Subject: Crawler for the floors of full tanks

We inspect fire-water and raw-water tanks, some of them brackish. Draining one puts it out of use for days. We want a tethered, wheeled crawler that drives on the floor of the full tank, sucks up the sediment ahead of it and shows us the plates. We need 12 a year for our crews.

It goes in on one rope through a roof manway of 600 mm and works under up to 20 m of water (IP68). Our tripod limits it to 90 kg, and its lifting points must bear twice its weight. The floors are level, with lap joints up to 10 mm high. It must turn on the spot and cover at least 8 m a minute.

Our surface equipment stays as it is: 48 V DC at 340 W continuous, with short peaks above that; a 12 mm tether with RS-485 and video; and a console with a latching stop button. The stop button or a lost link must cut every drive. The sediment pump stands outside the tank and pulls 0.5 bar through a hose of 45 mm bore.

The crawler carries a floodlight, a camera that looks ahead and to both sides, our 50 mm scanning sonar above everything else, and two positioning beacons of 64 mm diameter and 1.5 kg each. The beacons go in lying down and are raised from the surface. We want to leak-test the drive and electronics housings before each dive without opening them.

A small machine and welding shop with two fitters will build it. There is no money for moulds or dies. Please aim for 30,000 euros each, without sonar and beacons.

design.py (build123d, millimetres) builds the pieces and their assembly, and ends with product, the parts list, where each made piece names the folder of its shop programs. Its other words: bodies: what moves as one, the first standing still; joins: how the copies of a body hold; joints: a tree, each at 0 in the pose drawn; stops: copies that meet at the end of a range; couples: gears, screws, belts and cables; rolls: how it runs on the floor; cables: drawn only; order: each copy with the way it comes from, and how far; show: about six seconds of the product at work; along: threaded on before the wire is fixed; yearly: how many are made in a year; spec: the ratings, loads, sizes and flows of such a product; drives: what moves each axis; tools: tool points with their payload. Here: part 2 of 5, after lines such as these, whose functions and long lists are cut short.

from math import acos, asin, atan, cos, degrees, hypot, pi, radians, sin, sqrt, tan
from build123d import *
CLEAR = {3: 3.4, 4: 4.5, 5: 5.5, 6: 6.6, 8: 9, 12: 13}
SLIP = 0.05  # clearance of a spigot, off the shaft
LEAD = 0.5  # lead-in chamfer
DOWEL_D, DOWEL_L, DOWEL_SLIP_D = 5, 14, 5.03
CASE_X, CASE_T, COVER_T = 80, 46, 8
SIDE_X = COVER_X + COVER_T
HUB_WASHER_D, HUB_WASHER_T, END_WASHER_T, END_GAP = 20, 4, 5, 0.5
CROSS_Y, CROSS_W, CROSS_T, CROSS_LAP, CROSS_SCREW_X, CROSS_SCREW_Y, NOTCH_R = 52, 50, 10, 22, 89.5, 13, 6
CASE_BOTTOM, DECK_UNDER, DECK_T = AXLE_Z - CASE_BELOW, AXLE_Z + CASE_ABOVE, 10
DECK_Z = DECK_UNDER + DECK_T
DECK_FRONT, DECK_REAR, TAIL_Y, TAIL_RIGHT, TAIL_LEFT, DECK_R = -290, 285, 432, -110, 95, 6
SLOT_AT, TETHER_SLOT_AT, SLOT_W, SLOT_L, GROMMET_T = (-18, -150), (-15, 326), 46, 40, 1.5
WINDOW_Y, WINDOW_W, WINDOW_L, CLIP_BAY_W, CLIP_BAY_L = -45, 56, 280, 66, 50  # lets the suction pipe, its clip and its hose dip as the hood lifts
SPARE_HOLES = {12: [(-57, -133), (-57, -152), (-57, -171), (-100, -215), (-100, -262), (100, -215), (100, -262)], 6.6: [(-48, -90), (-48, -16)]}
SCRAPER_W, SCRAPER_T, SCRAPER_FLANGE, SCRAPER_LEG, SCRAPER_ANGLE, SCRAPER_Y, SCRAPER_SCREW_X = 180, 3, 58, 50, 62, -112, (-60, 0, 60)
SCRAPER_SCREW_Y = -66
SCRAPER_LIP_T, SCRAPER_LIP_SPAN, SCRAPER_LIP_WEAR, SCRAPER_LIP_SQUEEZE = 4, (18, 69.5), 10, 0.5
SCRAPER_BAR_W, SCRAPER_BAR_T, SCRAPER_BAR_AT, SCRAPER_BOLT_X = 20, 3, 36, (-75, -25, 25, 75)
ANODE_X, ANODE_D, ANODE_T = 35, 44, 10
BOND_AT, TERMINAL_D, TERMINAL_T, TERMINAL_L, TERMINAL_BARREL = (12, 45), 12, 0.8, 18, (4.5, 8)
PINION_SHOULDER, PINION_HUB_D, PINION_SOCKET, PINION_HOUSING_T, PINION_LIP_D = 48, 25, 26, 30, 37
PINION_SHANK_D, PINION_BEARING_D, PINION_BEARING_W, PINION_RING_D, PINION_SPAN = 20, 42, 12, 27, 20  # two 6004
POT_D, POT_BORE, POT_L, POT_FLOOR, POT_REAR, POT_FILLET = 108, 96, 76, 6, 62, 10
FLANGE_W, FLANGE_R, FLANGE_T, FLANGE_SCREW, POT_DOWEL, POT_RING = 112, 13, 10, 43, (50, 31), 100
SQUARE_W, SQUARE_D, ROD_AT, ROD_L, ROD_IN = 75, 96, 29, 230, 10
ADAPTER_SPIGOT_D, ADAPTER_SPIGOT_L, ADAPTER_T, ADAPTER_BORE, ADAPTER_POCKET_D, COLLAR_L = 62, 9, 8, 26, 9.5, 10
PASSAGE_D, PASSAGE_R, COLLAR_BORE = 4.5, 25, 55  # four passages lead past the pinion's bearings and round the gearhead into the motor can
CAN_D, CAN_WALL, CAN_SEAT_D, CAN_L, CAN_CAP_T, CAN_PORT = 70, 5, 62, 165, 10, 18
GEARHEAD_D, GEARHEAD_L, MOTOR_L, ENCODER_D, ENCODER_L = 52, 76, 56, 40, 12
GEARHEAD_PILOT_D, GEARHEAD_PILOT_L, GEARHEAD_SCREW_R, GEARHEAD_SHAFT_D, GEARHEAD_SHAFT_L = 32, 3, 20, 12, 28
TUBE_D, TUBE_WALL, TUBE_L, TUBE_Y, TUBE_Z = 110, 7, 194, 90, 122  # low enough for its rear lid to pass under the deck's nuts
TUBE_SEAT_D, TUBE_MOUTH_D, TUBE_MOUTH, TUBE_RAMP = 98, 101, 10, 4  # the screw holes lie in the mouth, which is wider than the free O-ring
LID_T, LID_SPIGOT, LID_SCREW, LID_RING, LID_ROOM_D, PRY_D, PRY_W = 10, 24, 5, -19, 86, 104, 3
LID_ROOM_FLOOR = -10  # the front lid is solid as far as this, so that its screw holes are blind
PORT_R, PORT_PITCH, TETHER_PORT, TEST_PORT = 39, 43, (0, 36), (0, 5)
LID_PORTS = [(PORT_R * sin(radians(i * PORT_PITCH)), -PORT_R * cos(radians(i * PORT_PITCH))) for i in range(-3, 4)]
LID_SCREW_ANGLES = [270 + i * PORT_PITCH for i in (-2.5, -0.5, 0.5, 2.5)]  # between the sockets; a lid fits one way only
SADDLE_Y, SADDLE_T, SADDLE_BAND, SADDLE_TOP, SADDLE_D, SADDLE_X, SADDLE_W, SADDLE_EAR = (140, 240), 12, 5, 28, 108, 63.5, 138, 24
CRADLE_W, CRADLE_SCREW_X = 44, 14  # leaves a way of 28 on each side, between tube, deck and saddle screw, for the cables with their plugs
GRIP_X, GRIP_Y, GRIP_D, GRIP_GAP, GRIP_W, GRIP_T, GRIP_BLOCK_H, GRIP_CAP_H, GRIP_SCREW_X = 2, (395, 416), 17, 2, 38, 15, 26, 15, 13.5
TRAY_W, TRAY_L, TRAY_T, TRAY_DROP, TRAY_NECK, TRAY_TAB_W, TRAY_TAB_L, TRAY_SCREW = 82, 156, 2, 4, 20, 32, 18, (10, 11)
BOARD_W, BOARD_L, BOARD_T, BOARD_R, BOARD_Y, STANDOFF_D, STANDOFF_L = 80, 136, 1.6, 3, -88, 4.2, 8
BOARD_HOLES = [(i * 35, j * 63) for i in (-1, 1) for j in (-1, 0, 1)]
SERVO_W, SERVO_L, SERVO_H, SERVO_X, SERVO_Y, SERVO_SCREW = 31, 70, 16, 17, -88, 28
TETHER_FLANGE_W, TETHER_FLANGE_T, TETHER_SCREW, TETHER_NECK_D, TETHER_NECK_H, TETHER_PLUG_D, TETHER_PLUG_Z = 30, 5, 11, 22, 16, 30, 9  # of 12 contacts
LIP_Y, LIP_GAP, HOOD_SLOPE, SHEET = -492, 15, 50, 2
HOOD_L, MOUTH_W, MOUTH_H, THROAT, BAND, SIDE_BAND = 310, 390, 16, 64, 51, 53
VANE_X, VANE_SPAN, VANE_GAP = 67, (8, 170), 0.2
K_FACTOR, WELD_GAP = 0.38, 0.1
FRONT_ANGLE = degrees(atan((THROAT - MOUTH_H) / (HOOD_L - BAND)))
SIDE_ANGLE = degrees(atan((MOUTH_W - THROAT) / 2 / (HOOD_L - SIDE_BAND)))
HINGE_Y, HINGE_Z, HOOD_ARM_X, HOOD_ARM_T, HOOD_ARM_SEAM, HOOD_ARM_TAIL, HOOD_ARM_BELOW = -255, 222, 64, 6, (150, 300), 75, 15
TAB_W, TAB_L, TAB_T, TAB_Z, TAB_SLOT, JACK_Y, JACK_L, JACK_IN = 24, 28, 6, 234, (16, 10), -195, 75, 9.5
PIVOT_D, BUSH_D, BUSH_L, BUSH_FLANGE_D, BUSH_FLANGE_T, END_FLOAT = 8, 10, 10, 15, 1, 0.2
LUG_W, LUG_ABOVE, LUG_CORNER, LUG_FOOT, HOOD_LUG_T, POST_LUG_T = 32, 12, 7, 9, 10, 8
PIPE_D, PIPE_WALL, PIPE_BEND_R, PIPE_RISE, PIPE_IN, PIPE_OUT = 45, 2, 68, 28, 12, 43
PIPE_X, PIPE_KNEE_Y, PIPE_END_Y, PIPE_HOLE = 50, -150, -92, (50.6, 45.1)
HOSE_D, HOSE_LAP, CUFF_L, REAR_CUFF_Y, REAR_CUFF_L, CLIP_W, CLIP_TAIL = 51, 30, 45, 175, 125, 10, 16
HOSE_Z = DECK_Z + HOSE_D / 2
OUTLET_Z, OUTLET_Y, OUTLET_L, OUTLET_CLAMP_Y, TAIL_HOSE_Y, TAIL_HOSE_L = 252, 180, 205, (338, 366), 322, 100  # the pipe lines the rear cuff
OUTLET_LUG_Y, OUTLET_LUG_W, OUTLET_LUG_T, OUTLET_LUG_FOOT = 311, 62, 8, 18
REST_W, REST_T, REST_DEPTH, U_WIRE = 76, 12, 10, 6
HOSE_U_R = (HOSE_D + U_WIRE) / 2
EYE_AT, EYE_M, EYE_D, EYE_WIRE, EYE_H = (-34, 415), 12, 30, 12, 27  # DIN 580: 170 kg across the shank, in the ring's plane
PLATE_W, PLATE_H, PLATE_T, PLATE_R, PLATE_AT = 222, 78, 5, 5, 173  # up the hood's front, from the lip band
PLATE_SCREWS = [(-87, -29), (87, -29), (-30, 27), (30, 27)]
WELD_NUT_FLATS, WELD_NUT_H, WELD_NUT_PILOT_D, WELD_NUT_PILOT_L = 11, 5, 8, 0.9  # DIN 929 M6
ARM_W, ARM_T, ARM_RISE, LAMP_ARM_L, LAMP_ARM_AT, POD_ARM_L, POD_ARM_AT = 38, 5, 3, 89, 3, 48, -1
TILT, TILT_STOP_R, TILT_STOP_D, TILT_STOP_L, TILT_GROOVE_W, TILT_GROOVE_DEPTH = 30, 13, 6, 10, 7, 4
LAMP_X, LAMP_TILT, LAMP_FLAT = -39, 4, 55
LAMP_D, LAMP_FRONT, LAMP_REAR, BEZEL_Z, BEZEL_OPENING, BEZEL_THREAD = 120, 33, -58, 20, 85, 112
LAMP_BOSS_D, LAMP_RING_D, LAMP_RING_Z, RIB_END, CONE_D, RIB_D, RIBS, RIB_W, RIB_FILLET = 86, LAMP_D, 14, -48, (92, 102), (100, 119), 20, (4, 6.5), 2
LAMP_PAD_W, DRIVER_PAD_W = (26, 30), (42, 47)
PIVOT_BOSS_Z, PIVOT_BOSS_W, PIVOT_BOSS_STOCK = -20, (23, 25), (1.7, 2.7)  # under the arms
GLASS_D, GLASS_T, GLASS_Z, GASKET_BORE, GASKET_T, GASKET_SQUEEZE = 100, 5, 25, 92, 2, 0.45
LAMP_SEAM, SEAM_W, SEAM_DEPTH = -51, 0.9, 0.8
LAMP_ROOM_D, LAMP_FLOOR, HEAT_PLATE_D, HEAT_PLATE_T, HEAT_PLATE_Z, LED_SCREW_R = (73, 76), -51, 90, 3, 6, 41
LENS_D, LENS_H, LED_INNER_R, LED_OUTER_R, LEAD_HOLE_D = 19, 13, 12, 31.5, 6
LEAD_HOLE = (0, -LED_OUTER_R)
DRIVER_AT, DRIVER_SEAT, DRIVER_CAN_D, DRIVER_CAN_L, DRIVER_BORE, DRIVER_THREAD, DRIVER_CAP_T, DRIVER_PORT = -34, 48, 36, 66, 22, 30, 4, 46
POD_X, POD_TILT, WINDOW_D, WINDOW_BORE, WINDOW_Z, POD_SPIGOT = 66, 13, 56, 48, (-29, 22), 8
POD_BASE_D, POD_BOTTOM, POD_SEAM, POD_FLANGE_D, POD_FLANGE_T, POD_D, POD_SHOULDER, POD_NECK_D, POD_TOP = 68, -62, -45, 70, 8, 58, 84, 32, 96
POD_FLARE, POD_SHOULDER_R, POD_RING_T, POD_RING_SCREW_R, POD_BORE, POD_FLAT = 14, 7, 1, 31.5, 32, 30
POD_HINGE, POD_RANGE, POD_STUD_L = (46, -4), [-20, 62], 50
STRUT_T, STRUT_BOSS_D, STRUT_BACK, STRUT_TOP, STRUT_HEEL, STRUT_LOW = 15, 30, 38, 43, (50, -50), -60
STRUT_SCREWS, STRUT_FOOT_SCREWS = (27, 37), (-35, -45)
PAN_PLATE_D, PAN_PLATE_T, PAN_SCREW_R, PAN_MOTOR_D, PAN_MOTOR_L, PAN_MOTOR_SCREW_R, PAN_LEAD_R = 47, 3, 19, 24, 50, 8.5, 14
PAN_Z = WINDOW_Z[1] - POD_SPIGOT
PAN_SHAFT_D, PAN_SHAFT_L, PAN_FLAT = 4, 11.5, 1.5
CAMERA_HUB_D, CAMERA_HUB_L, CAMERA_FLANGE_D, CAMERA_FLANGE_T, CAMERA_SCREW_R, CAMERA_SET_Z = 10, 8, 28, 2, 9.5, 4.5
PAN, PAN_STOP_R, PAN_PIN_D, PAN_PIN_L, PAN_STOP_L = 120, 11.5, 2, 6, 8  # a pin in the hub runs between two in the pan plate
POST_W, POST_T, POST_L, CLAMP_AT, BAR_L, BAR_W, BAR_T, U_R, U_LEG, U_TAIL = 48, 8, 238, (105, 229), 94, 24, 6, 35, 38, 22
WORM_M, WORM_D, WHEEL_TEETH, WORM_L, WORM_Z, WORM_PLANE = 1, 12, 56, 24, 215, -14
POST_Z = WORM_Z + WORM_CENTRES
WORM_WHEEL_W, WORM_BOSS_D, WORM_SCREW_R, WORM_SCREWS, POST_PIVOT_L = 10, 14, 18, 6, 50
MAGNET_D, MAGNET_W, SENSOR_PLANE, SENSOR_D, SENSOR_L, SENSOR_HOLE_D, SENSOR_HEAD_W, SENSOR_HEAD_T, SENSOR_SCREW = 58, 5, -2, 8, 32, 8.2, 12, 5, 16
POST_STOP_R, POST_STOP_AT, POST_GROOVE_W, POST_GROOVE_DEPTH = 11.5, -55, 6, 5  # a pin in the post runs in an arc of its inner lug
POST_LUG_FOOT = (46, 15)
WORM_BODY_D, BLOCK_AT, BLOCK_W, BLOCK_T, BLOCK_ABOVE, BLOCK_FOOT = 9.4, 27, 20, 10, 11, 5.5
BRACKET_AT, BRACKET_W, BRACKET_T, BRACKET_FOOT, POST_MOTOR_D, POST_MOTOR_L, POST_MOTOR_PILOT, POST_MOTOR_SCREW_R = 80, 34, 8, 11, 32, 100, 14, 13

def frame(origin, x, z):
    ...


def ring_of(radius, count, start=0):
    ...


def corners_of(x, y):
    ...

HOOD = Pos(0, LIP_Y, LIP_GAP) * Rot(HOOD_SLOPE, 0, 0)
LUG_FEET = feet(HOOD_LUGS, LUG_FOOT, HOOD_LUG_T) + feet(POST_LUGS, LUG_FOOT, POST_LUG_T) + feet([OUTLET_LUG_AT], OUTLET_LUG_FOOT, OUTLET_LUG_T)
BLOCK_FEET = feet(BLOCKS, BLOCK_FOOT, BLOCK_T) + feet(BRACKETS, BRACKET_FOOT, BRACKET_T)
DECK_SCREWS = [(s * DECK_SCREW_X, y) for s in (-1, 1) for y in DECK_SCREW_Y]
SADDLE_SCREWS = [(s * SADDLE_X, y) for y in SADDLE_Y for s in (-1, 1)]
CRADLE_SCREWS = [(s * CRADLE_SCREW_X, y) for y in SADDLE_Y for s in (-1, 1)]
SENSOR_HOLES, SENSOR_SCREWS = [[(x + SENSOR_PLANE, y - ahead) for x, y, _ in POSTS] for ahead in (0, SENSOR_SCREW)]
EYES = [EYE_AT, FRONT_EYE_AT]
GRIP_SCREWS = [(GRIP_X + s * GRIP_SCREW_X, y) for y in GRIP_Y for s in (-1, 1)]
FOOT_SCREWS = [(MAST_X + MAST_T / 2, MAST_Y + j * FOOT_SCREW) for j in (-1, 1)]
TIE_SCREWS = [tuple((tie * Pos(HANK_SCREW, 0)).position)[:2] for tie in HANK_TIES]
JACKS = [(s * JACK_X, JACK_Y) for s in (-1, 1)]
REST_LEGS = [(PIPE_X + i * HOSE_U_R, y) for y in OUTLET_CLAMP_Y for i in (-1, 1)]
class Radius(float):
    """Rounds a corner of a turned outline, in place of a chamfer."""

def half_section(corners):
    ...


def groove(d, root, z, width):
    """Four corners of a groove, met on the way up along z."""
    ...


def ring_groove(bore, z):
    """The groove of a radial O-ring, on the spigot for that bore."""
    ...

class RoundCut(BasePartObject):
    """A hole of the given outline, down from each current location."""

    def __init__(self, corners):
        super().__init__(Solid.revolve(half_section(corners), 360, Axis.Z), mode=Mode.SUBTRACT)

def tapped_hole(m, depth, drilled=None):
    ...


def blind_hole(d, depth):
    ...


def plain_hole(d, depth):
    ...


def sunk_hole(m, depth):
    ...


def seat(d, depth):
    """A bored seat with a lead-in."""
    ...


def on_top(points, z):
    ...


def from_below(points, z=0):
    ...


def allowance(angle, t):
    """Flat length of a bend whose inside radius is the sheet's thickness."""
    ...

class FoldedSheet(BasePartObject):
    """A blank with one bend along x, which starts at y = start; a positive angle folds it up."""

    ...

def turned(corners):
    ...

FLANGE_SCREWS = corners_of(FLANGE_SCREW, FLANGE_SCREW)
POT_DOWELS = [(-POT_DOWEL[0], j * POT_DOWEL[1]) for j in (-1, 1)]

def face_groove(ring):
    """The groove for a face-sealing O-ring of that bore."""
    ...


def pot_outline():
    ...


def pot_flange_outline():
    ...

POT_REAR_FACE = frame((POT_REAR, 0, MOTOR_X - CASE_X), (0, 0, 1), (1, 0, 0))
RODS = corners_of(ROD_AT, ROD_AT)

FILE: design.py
def make_gear_housing():
    with BuildPart() as p:
        extrude(pot_flange_outline(), -FLANGE_T)
        extrude(pot_outline(), POT_L, dir=(0, 0, -1))
        # Room for the crown gear, seat for the pinion housing
        RoundCut(plain_hole(POT_BORE, POT_L - POT_FLOOR))
        RoundCut(face_groove(POT_RING))
        with on_top(FLANGE_SCREWS, 0):
            RoundCut(plain_hole(CLEAR[6], FLANGE_T))
        with on_top(POT_DOWELS, 0):
            RoundCut(plain_hole(DOWEL_SLIP_D, FLANGE_T))
        with Locations(POT_REAR_FACE):
            RoundCut(seat(ADAPTER_SPIGOT_D, POT_REAR / 2))
            with on_top(RODS, 0):
                RoundCut(tapped_hole(5, ROD_IN + 1.5))
    return p.part


ADAPTER_RINGS = (-ADAPTER_SPIGOT_L / 2, ADAPTER_T + COLLAR_L / 2)
ADAPTER = [
    (ADAPTER_BORE, -ADAPTER_SPIGOT_L), (ADAPTER_SPIGOT_D - SLIP, -ADAPTER_SPIGOT_L, LEAD), *ring_groove(ADAPTER_SPIGOT_D, ADAPTER_RINGS[0]), (ADAPTER_SPIGOT_D - SLIP, 0),
    (SQUARE_D, 0), (SQUARE_D, ADAPTER_T), (CAN_SEAT_D - SLIP, ADAPTER_T), *ring_groove(CAN_SEAT_D, ADAPTER_RINGS[1]), (CAN_SEAT_D - SLIP, ADAPTER_T + COLLAR_L, LEAD),
    (COLLAR_BORE, ADAPTER_T + COLLAR_L, 0.3), (COLLAR_BORE, ADAPTER_T), (GEARHEAD_PILOT_D, ADAPTER_T, LEAD),
    (GEARHEAD_PILOT_D, ADAPTER_T - GEARHEAD_PILOT_L - 1), (ADAPTER_BORE, ADAPTER_T - GEARHEAD_PILOT_L - 1)]
GEARHEAD_SCREWS, PASSAGES = ring_of(GEARHEAD_SCREW_R, 4, 45), ring_of(PASSAGE_R, 4)
PINION_BEARING_Z = [PINION_SHOULDER - POT_REAR + i * PINION_SPAN for i in (0, 1)]
ADAPTER_SEAT_Z = PINION_HOUSING_T - ADAPTER_SPIGOT_L - END_GAP
PINION_HOUSING = [
    (PINION_BEARING_D, PINION_BEARING_Z[0], LEAD), (ADAPTER_SPIGOT_D - SLIP, PINION_BEARING_Z[0], LEAD), *ring_groove(ADAPTER_SPIGOT_D, ADAPTER_RINGS[0]), (ADAPTER_SPIGOT_D - SLIP, 0),
    (SQUARE_D, 0), (SQUARE_D, PINION_HOUSING_T), (ADAPTER_SPIGOT_D, PINION_HOUSING_T, 1), (ADAPTER_SPIGOT_D, ADAPTER_SEAT_Z), (PINION_BEARING_D, ADAPTER_SEAT_Z, LEAD),
    *groove(PINION_BEARING_D, PINION_LIP_D, PINION_BEARING_Z[0] + PINION_BEARING_W, PINION_SPAN - PINION_BEARING_W)[::-1]]


def make_pinion_housing():  # its two bearings carry the pinion, so that the gearhead gives torque only
    with BuildPart() as p:
        revolve(half_section(PINION_HOUSING), Axis.Z)
        Box(SQUARE_W, SQUARE_W, 2 * SQUARE_W, mode=Mode.INTERSECT)
        with on_top(RODS, PINION_HOUSING_T):
            RoundCut(plain_hole(CLEAR[5], PINION_HOUSING_T))
        with on_top(PASSAGES, ADAPTER_SEAT_Z):
            RoundCut(plain_hole(PASSAGE_D, ADAPTER_SEAT_Z - PINION_BEARING_Z[0]))
    return p.part


def make_motor_adapter():
    with BuildPart() as p:
        revolve(half_section(ADAPTER), Axis.Z)
        Box(SQUARE_W, SQUARE_W, 2 * SQUARE_W, mode=Mode.INTERSECT)
        with on_top(RODS, ADAPTER_T):
            RoundCut(plain_hole(CLEAR[5], ADAPTER_T))
        with from_below(GEARHEAD_SCREWS, -ADAPTER_SPIGOT_L):
            RoundCut(plain_hole(ADAPTER_POCKET_D, ADAPTER_SPIGOT_L))
            RoundCut(plain_hole(CLEAR[5], ADAPTER_SPIGOT_L + ADAPTER_T))
        with on_top(PASSAGES, ADAPTER_T):
            RoundCut(plain_hole(PASSAGE_D, ADAPTER_SPIGOT_L + ADAPTER_T))
    return p.part


def bored_tube(d, length, end, grooves=()):
    """end: the corners of the bore at either end, from the mouth inward."""
    return [*end[::-1], (d, 0), *grooves, (d, length), *[(bore, length - z, *chamfer) for bore, z, *chamfer in end]]


MOTOR_TUBE = bored_tube(CAN_D, CAN_L, [(CAN_SEAT_D, 0, 1), (CAN_SEAT_D, COLLAR_L + 2), (CAN_D - 2 * CAN_WALL, COLLAR_L + 2)])
MOTOR_CAP_FLOOR = -2
MOTOR_CAP = [
    (0, MOTOR_CAP_FLOOR), (GEARHEAD_D, MOTOR_CAP_FLOOR), (GEARHEAD_D, -COLLAR_L), (CAN_SEAT_D - SLIP, -COLLAR_L, LEAD), *ring_groove(CAN_SEAT_D, -COLLAR_L / 2),
    (CAN_SEAT_D - SLIP, 0), (SQUARE_D, 0), (SQUARE_D, CAN_CAP_T), (0, CAN_CAP_T)]


def make_motor_tube():
    return turned(MOTOR_TUBE)


def make_motor_cap():
    with BuildPart() as p:
        revolve(half_section(MOTOR_CAP), Axis.Z)
        Box(SQUARE_W, SQUARE_W, 2 * SQUARE_W, mode=Mode.INTERSECT)
        with on_top(RODS, CAN_CAP_T):
            RoundCut(plain_hole(CLEAR[5], CAN_CAP_T))
        with on_top([(CAN_PORT, 0)], CAN_CAP_T):
            RoundCut(plain_hole(12, CAN_CAP_T - MOTOR_CAP_FLOOR))
    return p.part


def plate(length, width, radius):
    with BuildSketch() as s:
        RectangleRounded(length, width, radius)
    return s.face()


def cross_member_blank():
    return plate(2 * (CASE_X + CROSS_LAP), CROSS_W, 2)


CROSS_SCREWS, ANODE_SCREWS = corners_of(CROSS_SCREW_X, CROSS_SCREW_Y), [(-ANODE_X, 0), (ANODE_X, 0)]


def make_cross_member():
    with BuildPart() as p:
        extrude(cross_member_blank(), CROSS_T)
        with from_below(CROSS_SCREWS):
            RoundCut(sunk_hole(8, CROSS_T))
        with from_below(ANODE_SCREWS):
            RoundCut(sunk_hole(6, CROSS_T))
        with on_top([(x, SCRAPER_SCREW_Y + CROSS_Y) for x in SCRAPER_SCREW_X], CROSS_T):
            RoundCut(plain_hole(6, CROSS_T))
    return p.part


SCRAPER_BOLTS = [(x, SCRAPER_BAR_AT) for x in SCRAPER_BOLT_X]


def scraper_blank():
    with BuildSketch() as s:
        with Locations((0, -SCRAPER_FLANGE)):
            RectangleRounded(SCRAPER_W, SCRAPER_FLANGE + allowance(SCRAPER_ANGLE, SCRAPER_T) + SCRAPER_LEG, 2, align=(Align.CENTER, Align.MIN))
        with Locations(*[(x, SCRAPER_Y - SCRAPER_SCREW_Y) for x in SCRAPER_SCREW_X]):
            Circle(CLEAR[6] / 2, mode=Mode.SUBTRACT)
        with Locations(*[(x, allowance(SCRAPER_ANGLE, SCRAPER_T) + y) for x, y in SCRAPER_BOLTS]):
            Circle(CLEAR[5] / 2, mode=Mode.SUBTRACT)
    return s.face()


def make_scraper():
    with BuildPart() as p:
        FoldedSheet(scraper_blank(), SCRAPER_T, 0, -SCRAPER_ANGLE)
    return p.part


def scraper_lip_blank():
    top, edge = SCRAPER_LIP_SPAN
    with BuildSketch() as s:
        with Locations((0, top)):
            RectangleRounded(SCRAPER_W, edge - top, 2, align=(Align.CENTER, Align.MIN))
        with Locations(*[(x, y - SCRAPER_LIP_WEAR / 2) for x, y in SCRAPER_BOLTS]):
            SlotCenterToCenter(SCRAPER_LIP_WEAR, CLEAR[5], rotation=90, mode=Mode.SUBTRACT)
    return s.face()


def make_scraper_lip():
    return flat(scraper_lip_blank(), SCRAPER_LIP_T)


def scraper_bar_blank():
    with BuildSketch() as s:
        with Locations((0, SCRAPER_BAR_AT)):
            RectangleRounded(SCRAPER_W, SCRAPER_BAR_W, 2)
        with Locations(*SCRAPER_BOLTS):
            Circle(CLEAR[5] / 2, mode=Mode.SUBTRACT)
    return s.face()


def make_scraper_bar():
    return flat(scraper_bar_blank(), SCRAPER_BAR_T)


def deck_blank():
    with BuildSketch() as s:
        Polygon((-SIDE_X, DECK_FRONT), (SIDE_X, DECK_FRONT), (SIDE_X, DECK_REAR), (TAIL_LEFT, DECK_REAR), (TAIL_LEFT, TAIL_Y),
                (TAIL_RIGHT, TAIL_Y), (TAIL_RIGHT, DECK_REAR), (-SIDE_X, DECK_REAR), align=None)
        fillet(s.vertices(), DECK_R)
        with Locations(SLOT_AT, TETHER_SLOT_AT):
            RectangleRounded(SLOT_W, SLOT_L, DECK_R, mode=Mode.SUBTRACT)
        with Locations((PIPE_X, WINDOW_Y)):
            RectangleRounded(WINDOW_W, WINDOW_L, DECK_R, mode=Mode.SUBTRACT)
        with Locations((PIPE_X, PIPE_END_Y - HOSE_LAP / 2)):
            RectangleRounded(CLIP_BAY_W, CLIP_BAY_L, DECK_R, mode=Mode.SUBTRACT)
        with Locations(*SPARE_HOLES[12]):
            Circle(12 / 2, mode=Mode.SUBTRACT)
    return s.face()


def make_deck():
    with BuildPart() as p:
        extrude(deck_blank(), DECK_T)
        with on_top(DECK_SCREWS + CRADLE_SCREWS, DECK_T):
            RoundCut(sunk_hole(5, DECK_T))
        for points, m in ((LUG_FEET, 5), (BLOCK_FEET, 4)):
            with from_below(points):
                RoundCut(sunk_hole(m, DECK_T))
        for points, d in ((TIE_SCREWS + SENSOR_SCREWS, 4), (SADDLE_SCREWS + GRIP_SCREWS, 5), (FOOT_SCREWS + [BOND_AT], 6), (JACKS, 8),
                          (SENSOR_HOLES, SENSOR_HOLE_D), (EYES, CLEAR[EYE_M]), (REST_LEGS + SPARE_HOLES[6.6], CLEAR[6])):
            with on_top(points, DECK_T):
                RoundCut(plain_hole(d, DECK_T))
    return p.part


# ================================================================ electronics housing
SADDLE_GROOVES = [c for y in SADDLE_Y for c in groove(TUBE_D, SADDLE_D, y - TUBE_Y - SADDLE_T / 2 - END_FLOAT, SADDLE_T + 2 * END_FLOAT)]
ELECTRONICS_TUBE = bored_tube(TUBE_D, TUBE_L, [
    (TUBE_MOUTH_D, 0, LEAD), (TUBE_MOUTH_D, TUBE_MOUTH), (TUBE_SEAT_D, TUBE_MOUTH + TUBE_RAMP), (TUBE_SEAT_D, LID_SPIGOT + 2), (TUBE_D - 2 * TUBE_WALL, LID_SPIGOT + 2)], SADDLE_GROOVES)
# Two screwdrivers in the gap between a lid's rim and the tube prise it out
LID_OUTSIDE = [
    (TUBE_SEAT_D - SLIP, -LID_SPIGOT, 1), *ring_groove(TUBE_SEAT_D, LID_RING), (TUBE_SEAT_D - SLIP, 1 - TUBE_MOUTH), (TUBE_MOUTH_D - END_FLOAT, 1 - TUBE_MOUTH, LEAD),
    (TUBE_MOUTH_D - END_FLOAT, 0), (PRY_D, 0), (PRY_D, PRY_W), (TUBE_D - 1, PRY_W), (TUBE_D - 1, LID_T, 1), (0, LID_T)]
FRONT_LID_OUTLINE = [(0, LID_ROOM_FLOOR), (LID_ROOM_D, LID_ROOM_FLOOR), (LID_ROOM_D, -LID_SPIGOT, LEAD), *LID_OUTSIDE]
REAR_LID_OUTLINE = [(0, -LID_SPIGOT), *LID_OUTSIDE]
TRAY_SCREWS = [(i * TRAY_SCREW[0], -TRAY_DROP - TRAY_T - TRAY_SCREW[1]) for i in (-1, 1)]
SOCKET_SCREWS = [(TETHER_PORT[0] + x, TETHER_PORT[1] + y) for x, y in corners_of(TETHER_SCREW, TETHER_SCREW)]


def radial_places(d, z):
    return [Rot(0, 0, a) * Pos(d / 2, 0, z) * Rot(0, 90, 0) for a in LID_SCREW_ANGLES]


def make_electronics_tube():
    with BuildPart() as p:
        revolve(half_section(ELECTRONICS_TUBE), Axis.Z)
        with Locations(*radial_places(TUBE_D, LID_SCREW), *radial_places(TUBE_D, TUBE_L - LID_SCREW)):
            RoundCut(plain_hole(CLEAR[4], TUBE_WALL))
    return p.part


def lid(corners):
    with BuildPart() as p:
        revolve(half_section(corners), Axis.Z)
        with Locations(*radial_places(TUBE_MOUTH_D - END_FLOAT, -LID_SCREW)):
            RoundCut(tapped_hole(4, 6.8))
    return p.part


def make_front_lid():
    with BuildPart() as p:
        add(lid(FRONT_LID_OUTLINE))
        with on_top([(0, 0)], LID_T):  # for the anodes' lead
            RoundCut(tapped_hole(6, 11))
    return p.part


def make_rear_lid():  # carries the tray and every socket, so that all is wired in the open and slides in as one
    with BuildPart() as p:
        add(lid(REAR_LID_OUTLINE))
        for points, m in ((LID_PORTS, 12), ([TEST_PORT], 10)):
            with on_top(points, LID_T):
                RoundCut(tapped_hole(m, 15, LID_T + LID_SPIGOT))
        with on_top([TETHER_PORT], LID_T):
            RoundCut(plain_hole(CLEAR[12], LID_T + LID_SPIGOT))
        with on_top(SOCKET_SCREWS, LID_T):
            RoundCut(tapped_hole(3, 6))
        with from_below(TRAY_SCREWS, -LID_SPIGOT):
            RoundCut(tapped_hole(4, 9.5))
    return p.part


CRADLE_TOP = DECK_UNDER - TUBE_Z


def cradle_blank():
    with BuildSketch() as s:
        with Locations((0, CRADLE_TOP)):
            RectangleRounded(CRADLE_W, CRADLE_TOP, 1, align=(Align.CENTER, Align.MAX))
        Circle(SADDLE_D / 2, mode=Mode.SUBTRACT)
    return s.face()


def saddle_blank():
    with BuildSketch() as s:
        with Locations((0, SADDLE_TOP)):
            Rectangle(SADDLE_W, SADDLE_EAR, align=(Align.CENTER, Align.MAX))
        for radius, mode in ((SADDLE_D / 2 + SADDLE_BAND, Mode.ADD), (SADDLE_D / 2, Mode.SUBTRACT)):
            Circle(radius, mode=mode)
            Rectangle(2 * radius, TUBE_D, align=(Align.CENTER, Align.MIN), mode=mode)
        split(bisect_by=Plane.ZX.offset(SADDLE_TOP), keep=Keep.BOTTOM)
    return s.face()


def tube_clamp(blank, screw_x, top, d, depth):
    with BuildPart() as p:
        extrude(blank, SADDLE_T, dir=(0, 0, 1))
        with Locations(*[Pos(i * screw_x, top, SADDLE_T / 2) * Rot(-90, 0, 0) for i in (-1, 1)]):
            RoundCut(plain_hole(d, depth))
    return p.part


def make_cradle():  # screwed to the deck by itself; the deck cables run aft on either side of it
    return tube_clamp(cradle_blank(), CRADLE_SCREW_X, CRADLE_TOP, 5, CRADLE_TOP)


def make_saddle():  # its screws, from below, draw the tube up into the cradle
    return tube_clamp(saddle_blank(), SADDLE_X, SADDLE_TOP, CLEAR[5], SADDLE_EAR)


def grip_blank(height):
    with BuildSketch() as s:
        with Locations((0, height)):
            RectangleRounded(GRIP_W, height - GRIP_GAP / 2, 1, align=(Align.CENTER, Align.MAX))
        Circle(GRIP_D / 2, mode=Mode.SUBTRACT)
    return s.face()


def grip_half(height):
    with BuildPart() as p:
        extrude(grip_blank(height), GRIP_T)
        with Locations(*[Pos(i * GRIP_SCREW_X, height, GRIP_T / 2) * Rot(-90, 0, 0) for i in (-1, 1)]):
            RoundCut(plain_hole(CLEAR[5], height))
    return p.part


def make_tether_block():
    return grip_half(GRIP_BLOCK_H)


def make_tether_cap():
    return grip_half(GRIP_CAP_H)


TRAY_BEND = -2 * TRAY_T
STANDOFFS = [(x, BOARD_Y + y) for x, y in BOARD_HOLES]
SERVO_SCREWS = [(x, SERVO_Y + y) for x, y in corners_of(SERVO_X, SERVO_SCREW)]


def tray_blank():
    tab = TRAY_BEND + allowance(90, TRAY_T)
    with BuildSketch() as s:
        with Locations((0, -TRAY_L)):
            Rectangle(TRAY_W, TRAY_L - TRAY_NECK, align=(Align.CENTER, Align.MIN))
            Rectangle(TRAY_TAB_W, TRAY_L + tab + TRAY_TAB_L, align=(Align.CENTER, Align.MIN))
        fillet(s.vertices(), 1.5)
        for points, d in ((STANDOFFS, STANDOFF_D), (SERVO_SCREWS, CLEAR[3]), ([(x, tab + TRAY_SCREW[1]) for x, _ in TRAY_SCREWS], CLEAR[4])):
            with Locations(*points):
                Circle(d / 2, mode=Mode.SUBTRACT)
    return s.face()


def make_tray():
    with BuildPart() as p:
        FoldedSheet(tray_blank(), TRAY_T, TRAY_BEND, -90)
    return p.part


def make_control_board():
    with BuildPart() as p:
        extrude(plate(BOARD_W, BOARD_L, BOARD_R), BOARD_T)
        with on_top(BOARD_HOLES, BOARD_T):
            RoundCut(plain_hole(3.2, BOARD_T))
    return p.part


# ================================================================ suction hood
SIDE_BEND = SIDE_BAND - 2 * SHEET * tan(radians(SIDE_ANGLE / 2))
FRONT_BEND = BAND - SHEET * tan(radians(FRONT_ANGLE / 2))
INSIDE_KNEE = SIDE_BAND - SHEET * tan(radians(SIDE_ANGLE / 2))


def hood_leg(start, angle):
    """Flat length from a bend's end to the hood's top."""
    return (HOOD_L - start - 2 * SHEET * sin(radians(angle))) / cos(radians(angle))


def trapezoid(knee, end):
    wide = MOUTH_W / 2 - SHEET - WELD_GAP
    narrow = wide - (HOOD_L - INSIDE_KNEE) * tan(radians(SIDE_ANGLE))
    return Face(Wire.make_polygon([(-wide, 0), (wide, 0), (wide, knee), (narrow, end), (-narrow, end), (-wide, knee)]))


def hood_back_blank():
    return trapezoid(INSIDE_KNEE, HOOD_L)


def hood_front_blank():
    past = FRONT_BEND + allowance(FRONT_ANGLE, SHEET)
    with BuildSketch() as s:
        add(trapezoid(INSIDE_KNEE - 0.2, past + hood_leg(FRONT_BEND, FRONT_ANGLE)))
        with Locations(*[(x, past + PLATE_AT + y - (BAND - FRONT_BEND)) for x, y in PLATE_SCREWS]):
            Circle(WELD_NUT_PILOT_D / 2 + WELD_GAP, mode=Mode.SUBTRACT)
    return s.face()


def hood_side_blank(hand):
    past = SIDE_BEND + allowance(SIDE_ANGLE, SHEET)
    end = past + hood_leg(SIDE_BEND, SIDE_ANGLE)
    points = [(0, 0), (MOUTH_H, 0), (MOUTH_H, past), (THROAT, end), (0, end)]
    return Face(Wire.make_polygon([(hand * x, y) for x, y in points[::hand]]))


def hood_top_blank():
    with BuildSketch() as s:
        Rectangle(THROAT, THROAT)
        SlotOverall(*PIPE_HOLE, rotation=90, mode=Mode.SUBTRACT)
    return s.face()


def flat(blank, t):
    with BuildPart() as p:
        extrude(blank, t, dir=(0, 0, 1))
    return p.part


def hood_vane_blank():
    (start, end), knee, low = VANE_SPAN, BAND + SHEET * tan(radians(FRONT_ANGLE / 2)), MOUTH_H - 2 * SHEET - VANE_GAP
    return Face(Wire.make_polygon([(start, 0), (end, 0), (end, low + (end - knee) * tan(radians(FRONT_ANGLE))), (knee, low), (start, low)]))


def make_hood_vane():  # props the hood's wide faces apart against the suction
    return flat(hood_vane_blank(), SHEET)


def make_hood_back():
    return flat(hood_back_blank(), SHEET)


def make_hood_front():
    with BuildPart() as p:
        FoldedSheet(hood_front_blank(), SHEET, FRONT_BEND, FRONT_ANGLE)
    return p.part


def make_hood_left_side():
    with BuildPart() as p:
        FoldedSheet(hood_side_blank(1), SHEET, SIDE_BEND, SIDE_ANGLE)
    return p.part


def make_hood_right_side():
    with BuildPart() as p:
        add(make_hood_left_side().mirror(Plane.YZ))
    return p.part


def make_hood_top():
    return flat(hood_top_blank(), SHEET)


def hood_arm_blank():
    low, high = [(LIP_Y + u * cos(radians(HOOD_SLOPE)) - HINGE_Y, LIP_GAP + u * sin(radians(HOOD_SLOPE)) - HINGE_Z) for u in HOOD_ARM_SEAM]
    with BuildSketch() as s:
        Polygon(low, (low[0] + 14, low[1]), (high[0] - 2, -HOOD_ARM_BELOW), (HOOD_ARM_BELOW, -HOOD_ARM_BELOW),
                (HOOD_ARM_TAIL, TAB_Z - HINGE_Z - TAB_T), (HOOD_ARM_TAIL, high[1]), high, align=None)
        fillet([v for v in s.vertices() if v.X > high[0] + 1 or abs(v.Y + HOOD_ARM_BELOW) < 0.01], 4)
    return s.face()


def make_hood_arm():
    with BuildPart() as p:
        extrude(hood_arm_blank(), HOOD_ARM_T)
        with on_top([(0, 0)], HOOD_ARM_T):
            RoundCut(plain_hole(6, HOOD_ARM_T))
    return p.part


def hood_tab_blank():
    with BuildSketch() as s:
        RectangleRounded(TAB_W, TAB_L, 2)
        SlotOverall(*TAB_SLOT, rotation=90, mode=Mode.SUBTRACT)
    return s.face()


def make_hood_tab():
    return flat(hood_tab_blank(), TAB_T)


def lug_blank(width, below, above, corner, foot=None):
    with BuildSketch() as s:
        with Locations((0, -below)):
            Rectangle(width, below + above, align=(Align.CENTER, Align.MIN))
            if foot:
                Rectangle(*foot, align=(Align.CENTER, Align.MIN))
        chamfer(s.vertices().group_by(Axis.Y)[-1], corner)
    return s.face()


# Upright plates on the deck: outline, thickness, bore, half the pitch of the foot screws, their thread and its depth
HOOD_LUG = ((LUG_W, HINGE_Z - DECK_Z, LUG_ABOVE, LUG_CORNER), HOOD_LUG_T, BUSH_D, LUG_FOOT, 5, 11.5)
POST_LUG = ((LUG_W, POST_Z - DECK_Z, LUG_ABOVE, LUG_CORNER, POST_LUG_FOOT), POST_LUG_T, PIVOT_D, LUG_FOOT, 5, 11.5)
WORM_BLOCK = ((BLOCK_W, WORM_Z - DECK_Z, BLOCK_ABOVE, 3), BLOCK_T, BUSH_D, BLOCK_FOOT, 4, 7.2)

MOTOR_BRACKET = ((BRACKET_W, WORM_Z - DECK_Z, POST_MOTOR_D / 2, LUG_CORNER), BRACKET_T, POST_MOTOR_PILOT, BRACKET_FOOT, 4, 7.2)


def lug(outline, t, bore, foot, m, depth, screws=()):
    with BuildPart() as p:
        extrude(lug_blank(*outline), t)
        with on_top([(0, 0)], t):
            RoundCut(plain_hole(bore, t))
        with from_below([(0, 0)]):
            RoundCut(seat(bore, t))
        with Locations(*[Pos(i * foot, -outline[1], t / 2) * Rot(90, 0, 0) for i in (-1, 1)]):
            RoundCut(tapped_hole(m, depth))
        for at in screws:
            with on_top([at], t):
                RoundCut(plain_hole(CLEAR[3], t))
    return p.part


def make_hood_lug():
    return lug(*HOOD_LUG)


PIPE_ROOT = (HOOD * Pos(0, HOOD_L + SHEET / 2, THROAT / 2)).position
PIPE_WAY = Vector(0, cos(radians(PIPE_RISE)), sin(radians(PIPE_RISE)))
PIPE_CORNERS = [PIPE_WAY * -PIPE_IN, PIPE_WAY * PIPE_OUT, Vector(PIPE_X, PIPE_KNEE_Y, HOSE_Z) - PIPE_ROOT, Vector(PIPE_X, PIPE_END_Y, HOSE_Z) - PIPE_ROOT]


def bent_line(corners, radius):
    """Straights through the corners, joined by bends of that radius."""
    edges, at = [], corners[0]
    for before, corner, after in zip(corners, corners[1:], corners[2:]):
        one, two = (corner - before).normalized(), (after - corner).normalized()
        reach = radius * tan(radians(one.get_angle(two) / 2))
        edges += [Edge.make_line(at, corner - one * reach), Edge.make_tangent_arc(corner - one * reach, one, corner + two * reach)]
        at = corner + two * reach
    return Wire([*edges, Edge.make_line(at, corners[-1])])


def tube_along(path, d, bore):
    with BuildPart() as p:
        with BuildSketch(Plane(path @ 0, z_dir=path % 0)):
            Circle(d / 2)
            if bore:
                Circle(bore / 2, mode=Mode.SUBTRACT)
        sweep(path=path)
    return p.part


PIPE_PATH = bent_line(PIPE_CORNERS, PIPE_BEND_R)


def make_suction_pipe():
    return tube_along(PIPE_PATH, PIPE_D, PIPE_D - 2 * PIPE_WALL)


def sleeve(bore, d, length):
    return turned([(bore, 0), (d, 0), (d, length), (bore, length)])


def make_outlet_pipe():
    return sleeve(PIPE_D - 2 * PIPE_WALL, PIPE_D, OUTLET_L)


def outlet_lug_blank():
    with BuildSketch() as s:
        add(lug_blank(OUTLET_LUG_W, OUTLET_Z - DECK_Z, OUTLET_LUG_W / 2, OUTLET_LUG_W / 4))
        Circle(PIPE_HOLE[1] / 2, mode=Mode.SUBTRACT)
    return s.face()


def make_outlet_lug():  # takes the pull of the hoses
    with BuildPart() as p:
        extrude(outlet_lug_blank(), OUTLET_LUG_T)
        with Locations(*[Pos(i * OUTLET_LUG_FOOT, DECK_Z - OUTLET_Z, OUTLET_LUG_T / 2) * Rot(90, 0, 0) for i in (-1, 1)]):
            RoundCut(tapped_hole(5, 11.5))
    return p.part


def pipe_rest_blank():
    with BuildSketch() as s:
        with Locations((0, DECK_Z - OUTLET_Z)):
            RectangleRounded(REST_W, OUTLET_Z - DECK_Z - HOSE_D / 2 + REST_DEPTH, 1, align=(Align.CENTER, Align.MIN))
        Circle(HOSE_D / 2, mode=Mode.SUBTRACT)
    return s.face()


def make_pipe_rest():
    with BuildPart() as p:
        extrude(pipe_rest_blank(), REST_T)
        with Locations(*[Pos(i * HOSE_U_R, DECK_Z - OUTLET_Z, REST_T / 2) * Rot(90, 0, 0) for i in (-1, 1)]):
            RoundCut(plain_hole(CLEAR[6], OUTLET_Z - DECK_Z))
    return p.part


# ================================================================ lamp
def lamp_plate_blank():
    with BuildSketch() as s:
        RectangleRounded(PLATE_W, PLATE_H, PLATE_R)
        with Locations(*PLATE_SCREWS):
            Circle(CLEAR[6] / 2, mode=Mode.SUBTRACT)
    return s.face()


def make_lamp_plate():
    return flat(lamp_plate_blank(), PLATE_T)


def arm_blank(length):
    skew = ARM_W / 2 / tan(radians(HOOD_SLOPE + FRONT_ANGLE + ARM_RISE))
    with BuildSketch() as s:
        Circle(ARM_W / 2)
        Polygon((0, -ARM_W / 2), (length - skew, -ARM_W / 2), (length + skew, ARM_W / 2), (0, ARM_W / 2), align=None)
        Circle(CLEAR[6] / 2, mode=Mode.SUBTRACT)
    return s.face()


def arm_with_stop(length):
    with BuildPart() as p:
        extrude(arm_blank(length), ARM_T, dir=(0, 0, 1))
        with on_top([(TILT_STOP_R, 0)], ARM_T):
            RoundCut(plain_hole(TILT_STOP_D, ARM_T))
    return p.part


def make_lamp_arm():
    return flat(arm_blank(LAMP_ARM_L), ARM_T)


def make_middle_arm():
    return arm_with_stop(LAMP_ARM_L)


def make_pod_arm():  # one on each side of the strut; the right one stands behind the pod
    return arm_with_stop(POD_ARM_L)


GASKET_Z = GLASS_Z - GASKET_T + GASKET_SQUEEZE
LAMP_MOUTH, RELIEF_W = GLASS_Z + GLASS_T - 1.5, 2.65
LAMP_BACK_END = [(0, LAMP_REAR), (LAMP_BOSS_D, LAMP_REAR, Radius(2)), *groove(LAMP_BOSS_D, LAMP_BOSS_D - 2 * SEAM_DEPTH, LAMP_SEAM, SEAM_W), (LAMP_BOSS_D, RIB_END)]
LAMP_FRONT_END = [
    (LAMP_RING_D, LAMP_RING_Z), (LAMP_RING_D, BEZEL_Z), *groove(BEZEL_THREAD, BEZEL_THREAD - 2.4, BEZEL_Z, RELIEF_W)[1:], (BEZEL_THREAD, LAMP_MOUTH, 1),
    (GLASS_D + 0.4, LAMP_MOUTH, LEAD), (GLASS_D + 0.4, GASKET_Z), (HEAT_PLATE_D + 1, GASKET_Z), (HEAT_PLATE_D + 1, HEAT_PLATE_Z)]
LED_SCREWS = ring_of(LED_SCREW_R, 3, 90)
DRIVER_SEAT_D, DRIVER_RING_D, DRIVER_RING_GLAND = DRIVER_CAN_D + 1, 21, 1.5


def lamp_section(back_end, front_end):
    return [(LAMP_ROOM_D[1], front_end[-1][1]), (LAMP_ROOM_D[0], LAMP_FLOOR, 3), (0, LAMP_FLOOR), *back_end, (CONE_D[0], RIB_END), (CONE_D[1], LAMP_RING_Z), *front_end]


def lamp_casting(back_end, front_end):
    """The ribbed cup, with a pad for each pivot and one for the driver can."""
    rib_r = [d / 2 for d in RIB_D]
    ribs = [(180 / RIBS + i * 360 / RIBS, rib_r, RIB_W) for i in range(RIBS) if i % (RIBS // 2) not in (0, RIBS // 2 - 1)]
    pads = [(0, rib_r, LAMP_PAD_W), (180, rib_r, LAMP_PAD_W), (90, (DRIVER_SEAT + 1, CONE_D[1] / 2 + 1), DRIVER_PAD_W)]
    with BuildPart() as p:
        for angle, radii, widths in ribs + pads:
            loft([Rot(0, 0, angle) * Pos((r + LED_SCREW_R) / 2, 0, z) * Face.make_rect(r - LED_SCREW_R, w) for r, w, z in zip(radii, widths, (RIB_END, LAMP_RING_Z))])
        revolve(half_section([(0, RIB_END), (RIB_D[0] - 0.5, RIB_END), (RIB_D[1] - 0.5, LAMP_RING_Z), (0, LAMP_RING_Z)]), Axis.Z, mode=Mode.INTERSECT)
        revolve(half_section([(0, front_end[-1][1]), front_end[-1][:2], (front_end[-1][0], LAMP_MOUTH), (0, LAMP_MOUTH)]), Axis.Z, mode=Mode.SUBTRACT)
        revolve(half_section(lamp_section(back_end, front_end)), Axis.Z)
        half_way = Vector(0, 0, (RIB_END + LAMP_RING_Z) / 2)
        fillet([e for e in p.edges() if abs((e.center() - half_way).length - sum(CONE_D) / 4) < 0.05], RIB_FILLET)
        for angle in (0, 180):
            loft([Rot(0, 0, angle) * Pos((r + CONE_D[0] / 2) / 2, 0, z) * Face.make_rect(r - CONE_D[0] / 2, w)
                  for r, w, z in zip([LAMP_FLAT + stock for stock in PIVOT_BOSS_STOCK], PIVOT_BOSS_W, (PIVOT_BOSS_Z, LAMP_RING_Z))])
    return p.part


def stop_arc(radius, width, pin, start, end):
    """A curved slot in which a pin runs from one angle to the other."""
    play = degrees((width - pin) / 2 / radius)
    with BuildSketch() as s:
        SlotArc(Edge.make_circle(radius, start_angle=start + play, end_angle=end - play), width)
    return s.face()


def tilt_groove():
    """The arc in the left pad in which the arm's stop screw runs."""
    return frame((LAMP_FLAT, 0, 0), (0, 0, -1), (1, 0, 0)) * Rot(0, 0, -LAMP_TILT - ARM_RISE) * stop_arc(TILT_STOP_R, TILT_GROOVE_W, TILT_STOP_D, -TILT, TILT)


def make_lamp_body():
    with BuildPart() as p:
        add(lamp_casting(LAMP_BACK_END, LAMP_FRONT_END))
        extrude(tilt_groove(), TILT_GROOVE_DEPTH, dir=(-1, 0, 0), mode=Mode.SUBTRACT)
        for s in (-1, 1):
            with Locations(frame((s * LAMP_FLAT, 0, 0), (0, 0, 1), (s, 0, 0))):
                with Locations((BEZEL_Z, 0, 0)):
                    Box(LAMP_D, LAMP_D, 10, align=(Align.MAX, Align.CENTER, Align.MIN), mode=Mode.SUBTRACT)
                RoundCut(tapped_hole(6, 10.5))
        with Locations(Pos(0, DRIVER_SEAT, DRIVER_AT) * Rot(-90, 0, 0)):
            Cylinder(DRIVER_SEAT_D / 2, 15, align=(Align.CENTER, Align.CENTER, Align.MIN), mode=Mode.SUBTRACT)
            RoundCut(plain_hole(DRIVER_RING_D, DRIVER_RING_GLAND))
            RoundCut(plain_hole(16, 16))
        with on_top(LED_SCREWS, HEAT_PLATE_Z):
            RoundCut(tapped_hole(3, 7.5))
    return p.part


BEZEL_LIP_Z, BEZEL_R = GLASS_Z + GLASS_T, 4
BEZEL = [(BEZEL_THREAD, BEZEL_Z, LEAD), (LAMP_D, BEZEL_Z, LEAD), (LAMP_D, LAMP_FRONT, Radius(BEZEL_R)), (BEZEL_OPENING, LAMP_FRONT, 1.5), (BEZEL_OPENING, BEZEL_LIP_Z),
         *groove(BEZEL_THREAD, BEZEL_THREAD + 0.6, BEZEL_LIP_Z - RELIEF_W, RELIEF_W)[2::-1]]


def make_lamp_bezel():
    return turned(BEZEL)


def lamp_gasket_blank():
    with BuildSketch() as s:
        Circle(GLASS_D / 2 - 0.2)
        Circle(GASKET_BORE / 2, mode=Mode.SUBTRACT)
    return s.face()


def make_lamp_gasket():
    return flat(lamp_gasket_blank(), GASKET_T)


def led_disc(hole):
    with BuildSketch() as s:
        Circle(HEAT_PLATE_D / 2)
        with Locations(LEAD_HOLE):
            Circle(LEAD_HOLE_D / 2, mode=Mode.SUBTRACT)
        if hole:
            with Locations(*LED_SCREWS):
                Circle(hole / 2, mode=Mode.SUBTRACT)
    return s.face()


def make_heat_plate():
    return flat(led_disc(CLEAR[3]), HEAT_PLATE_T)


def make_led_board():
    return flat(led_disc(3.2), BOARD_T)


NIPPLE_L, DRIVER_FLOOR, DRIVER_CAP_L, DRIVER_SEAL_D, LED_DRIVER_L, STEM_D = 11, 6, 10, 30.8, 30, 8
NIPPLE_LAND, NIPPLE_RELIEF, SPOT_FACE_D, SPOT_FACE = 1.2, 2, 14, 1.5
SPANNER_D, SPANNER_DEPTH, SPANNER_Z = 3, 3, 5  # a pin spanner screws the can into the lamp
STEM_END = DRIVER_FLOOR + LED_DRIVER_L + END_FLOAT - DRIVER_CAN_L  # the stem keeps the driver on its seat
DRIVER_CAN = [
    (8, -NIPPLE_L), (16, -NIPPLE_L, 1), *groove(16, 13.8, -NIPPLE_LAND - NIPPLE_RELIEF, NIPPLE_RELIEF), (16, 0), (DRIVER_CAN_D, 0, LEAD), (DRIVER_CAN_D, DRIVER_CAN_L),
    (DRIVER_SEAL_D, DRIVER_CAN_L, LEAD), (DRIVER_SEAL_D, DRIVER_CAN_L - RELIEF_W), (DRIVER_THREAD, DRIVER_CAN_L - RELIEF_W), (DRIVER_THREAD, DRIVER_CAN_L - DRIVER_CAP_L - 3),
    (DRIVER_BORE, DRIVER_CAN_L - DRIVER_CAP_L - 3), (DRIVER_BORE, DRIVER_FLOOR), (8, DRIVER_FLOOR)]
DRIVER_CAP = [(0, STEM_END), (STEM_D, STEM_END, LEAD), (STEM_D, -DRIVER_CAP_L), (DRIVER_THREAD, -DRIVER_CAP_L, 1), *groove(DRIVER_THREAD, DRIVER_THREAD - 2.4, -RELIEF_W, RELIEF_W)[:3],
              (DRIVER_CAN_D, 0), (DRIVER_CAN_D, DRIVER_CAP_T, 1), (0, DRIVER_CAP_T)]
DRIVER_PORT_AT = Pos(0, DRIVER_CAN_D / 2 - SPOT_FACE, DRIVER_PORT) * Rot(-90, 0, 0)


def make_driver_can():
    with BuildPart() as p:
        revolve(half_section(DRIVER_CAN), Axis.Z)
        with Locations(DRIVER_PORT_AT):
            Cylinder(SPOT_FACE_D / 2, 2 * SPOT_FACE, align=(Align.CENTER, Align.CENTER, Align.MIN), mode=Mode.SUBTRACT)
            RoundCut(plain_hole(8, DRIVER_CAN_D / 4))
        with Locations(*[Pos(s * DRIVER_CAN_D / 2, 0, SPANNER_Z) * Rot(0, s * 90, 0) for s in (-1, 1)]):
            RoundCut(blind_hole(SPANNER_D, SPANNER_DEPTH))
    return p.part


def make_driver_cap():
    return turned(DRIVER_CAP)


# ================================================================ camera pod
POD_RINGS = (WINDOW_Z[0] + POD_SPIGOT / 2, WINDOW_Z[1] - POD_SPIGOT / 2)
POD_WELL_D, POD_WELL, POD_ROOF = 40, -27, POD_TOP - 12
POD_BASE = [
    (0, POD_BOTTOM), (POD_BASE_D, POD_BOTTOM, Radius(3)), *groove(POD_BASE_D, POD_BASE_D - 2 * SEAM_DEPTH, POD_SEAM, SEAM_W), (POD_BASE_D, WINDOW_Z[0]), (WINDOW_BORE - SLIP, WINDOW_Z[0]),
    *ring_groove(WINDOW_BORE, POD_RINGS[0]), (WINDOW_BORE - SLIP, WINDOW_Z[0] + POD_SPIGOT, LEAD), (POD_WELL_D, WINDOW_Z[0] + POD_SPIGOT), (POD_WELL_D, POD_WELL), (0, POD_WELL)]
POD_HEAD = [
    (POD_BORE, PAN_Z), (WINDOW_BORE - SLIP, PAN_Z, LEAD), *ring_groove(WINDOW_BORE, POD_RINGS[1]), (WINDOW_BORE - SLIP, WINDOW_Z[1]), (POD_FLANGE_D, WINDOW_Z[1]),
    (POD_FLANGE_D, WINDOW_Z[1] + POD_FLANGE_T), (POD_D, WINDOW_Z[1] + POD_FLANGE_T + POD_FLARE), (POD_D, POD_SHOULDER, Radius(POD_SHOULDER_R)),
    (POD_D - 12, POD_SHOULDER + 3), (POD_NECK_D, POD_TOP), (12, POD_TOP), (12, POD_ROOF), (POD_BORE, POD_ROOF)]
POD_WINDOW = [(WINDOW_BORE, WINDOW_Z[0], 1), (WINDOW_D, WINDOW_Z[0]), (WINDOW_D, WINDOW_Z[1]), (WINDOW_BORE, WINDOW_Z[1], 1)]
PAN_SCREWS, PAN_MOTOR_SCREWS = ring_of(PAN_SCREW_R, 2, 45), ring_of(PAN_MOTOR_SCREW_R, 2)
POD_RING_SCREWS = [at for at in ring_of(POD_RING_SCREW_R, 8) if at[1] < POD_FLAT]
STRUT_SEATS = [Pos(back, z, STRUT_T / 2) * Rot(0, 90, 0) for back, screws in ((STRUT_BACK, STRUT_SCREWS), (STRUT_HEEL[0], STRUT_FOOT_SCREWS)) for z in screws]


def pod_end(corners, screws, depth):
    """Head or base, with a flat at its back for the strut."""
    with BuildPart() as p:
        revolve(half_section(corners), Axis.Z)
        split(bisect_by=Plane.ZX.offset(POD_FLAT), keep=Keep.BOTTOM)
        with Locations(*[Pos(0, POD_FLAT, z) * Rot(-90, 0, 0) for z in screws]):
            RoundCut(tapped_hole(4, depth))
    return p.part


def make_pod_base():
    with BuildPart() as p:
        add(pod_end(POD_BASE, STRUT_FOOT_SCREWS, 11.5))
        with from_below([(0, 0)], POD_BOTTOM):
            RoundCut(tapped_hole(5, 13, POD_WELL - POD_BOTTOM))
    return p.part


def make_pod_head():
    with BuildPart() as p:
        add(pod_end(POD_HEAD, STRUT_SCREWS, 9.2))
        with from_below(PAN_SCREWS, PAN_Z):
            RoundCut(tapped_hole(3, 8))
        with from_below(POD_RING_SCREWS, WINDOW_Z[1]):
            RoundCut(tapped_hole(3, 6))
    return p.part


def pod_ring_blank():
    with BuildSketch() as s:
        Circle(POD_FLANGE_D / 2)
        split(bisect_by=Plane.ZX.offset(POD_FLAT - END_FLOAT), keep=Keep.BOTTOM)
        Circle(WINDOW_D / 2 + END_FLOAT, mode=Mode.SUBTRACT)
        with Locations(*POD_RING_SCREWS):
            Circle(CLEAR[3] / 2, mode=Mode.SUBTRACT)
    return s.face()


def make_pod_ring():
    return flat(pod_ring_blank(), POD_RING_T)


def make_pod_window():
    return turned(POD_WINDOW)


def pod_strut_blank():
    notch = stop_arc(TILT_STOP_R, TILT_GROOVE_W, TILT_STOP_D, *[angle - POD_TILT - ARM_RISE for angle in POD_RANGE])
    with BuildSketch() as s:
        Polygon((POD_FLAT, STRUT_LOW), (STRUT_BACK, STRUT_LOW), STRUT_HEEL, (STRUT_HEEL[0], POD_HINGE[1]), (STRUT_BACK, POD_HINGE[1]),
                (STRUT_BACK, STRUT_TOP), (POD_FLAT, STRUT_TOP), align=None)
        with Locations(POD_HINGE):
            Circle(STRUT_BOSS_D / 2)
            add(notch, mode=Mode.SUBTRACT)  # the arm's stop screw runs in it
    return s.face()


def make_pod_strut():
    with BuildPart() as p:
        extrude(pod_strut_blank(), STRUT_T, dir=(0, 0, 1))
        with Locations(*STRUT_SEATS):
            RoundCut(sunk_hole(4, STRUT_HEEL[0] - POD_FLAT))
        with on_top([POD_HINGE], STRUT_T):
            RoundCut(plain_hole(6, STRUT_T))
    return p.part


def pan_plate_blank():
    with BuildSketch() as s:
        Circle(PAN_PLATE_D / 2)
        Circle(7.2 / 2, mode=Mode.SUBTRACT)
        with Locations((0, PAN_LEAD_R)):
            Circle(LEAD_HOLE_D / 2, mode=Mode.SUBTRACT)
        with Locations(*PAN_SCREWS, *PAN_MOTOR_SCREWS):
            Circle(CLEAR[3] / 2, mode=Mode.SUBTRACT)
    return s.face()


PAN_STOP_ANGLE = 180 - PAN - 2 * degrees(asin(PAN_PIN_D / 2 / PAN_STOP_R))
PAN_PIN, PAN_STOPS = (-PAN_STOP_R, 0), [ring_of(PAN_STOP_R, 1, way * PAN_STOP_ANGLE)[0] for way in (1, -1)]


def make_pan_plate():
    with BuildPart() as p:
        extrude(pan_plate_blank(), PAN_PLATE_T, dir=(0, 0, 1))
        with on_top(PAN_STOPS, PAN_PLATE_T):
            RoundCut(plain_hole(PAN_PIN_D, PAN_PLATE_T))
    return p.part


CAMERA_HUB = [(PAN_SHAFT_D, 0), (CAMERA_FLANGE_D, 0), (CAMERA_FLANGE_D, CAMERA_FLANGE_T), (CAMERA_HUB_D, CAMERA_FLANGE_T), (CAMERA_HUB_D, CAMERA_HUB_L, LEAD),
              (PAN_SHAFT_D, CAMERA_HUB_L, LEAD)]
CAMERA_SCREWS, CAMERA_SET_SCREW = ring_of(CAMERA_SCREW_R, 2, 90), Pos(0, 0, CAMERA_SET_Z) * Rot(0, 90, 0)


def make_camera_hub():
    with BuildPart() as p:
        revolve(half_section(CAMERA_HUB), Axis.Z)
        with on_top(CAMERA_SCREWS, CAMERA_FLANGE_T):
            RoundCut(sunk_hole(3, CAMERA_FLANGE_T))
        with on_top([PAN_PIN], CAMERA_FLANGE_T):
            RoundCut(plain_hole(PAN_PIN_D, CAMERA_FLANGE_T))
        with Locations(CAMERA_SET_SCREW * Pos(0, 0, CAMERA_HUB_D / 2)):
            RoundCut(plain_hole(3, CAMERA_HUB_D / 2))
    return p.part


# ================================================================ folding posts and mast
WORM_WHEEL_SCREWS, POST_SCREWS, POST_STOP = ring_of(WORM_SCREW_R, WORM_SCREWS), ring_of(WORM_SCREW_R, 3, 90), ring_of(POST_STOP_R, 1, POST_STOP_AT)


def post_blank():
    with BuildSketch() as s:
        Circle(POST_W / 2)
        Rectangle(POST_W, POST_L, align=(Align.CENTER, Align.MIN))
        fillet(s.vertices().group_by(Axis.Y)[-1], 3)
        Circle(8.4 / 2, mode=Mode.SUBTRACT)
    return s.face()


def make_post():
    with BuildPart() as p:
        extrude(post_blank(), POST_T)
        with on_top(POST_SCREWS, POST_T):
            RoundCut(sunk_hole(4, POST_T))
        with on_top(POST_STOP, POST_T):
            RoundCut(plain_hole(DOWEL_D, POST_T))
    return p.part


def clamp_bar_blank():
    with BuildSketch() as s:
        SlotOverall(BAR_L, BAR_W)
        with Locations((-U_R, 0), (U_R, 0)):
            Circle(CLEAR[6] / 2, mode=Mode.SUBTRACT)
    return s.face()


def make_clamp_bar():
    return flat(clamp_bar_blank(), BAR_T)


def make_post_lug():
    return lug(*POST_LUG)
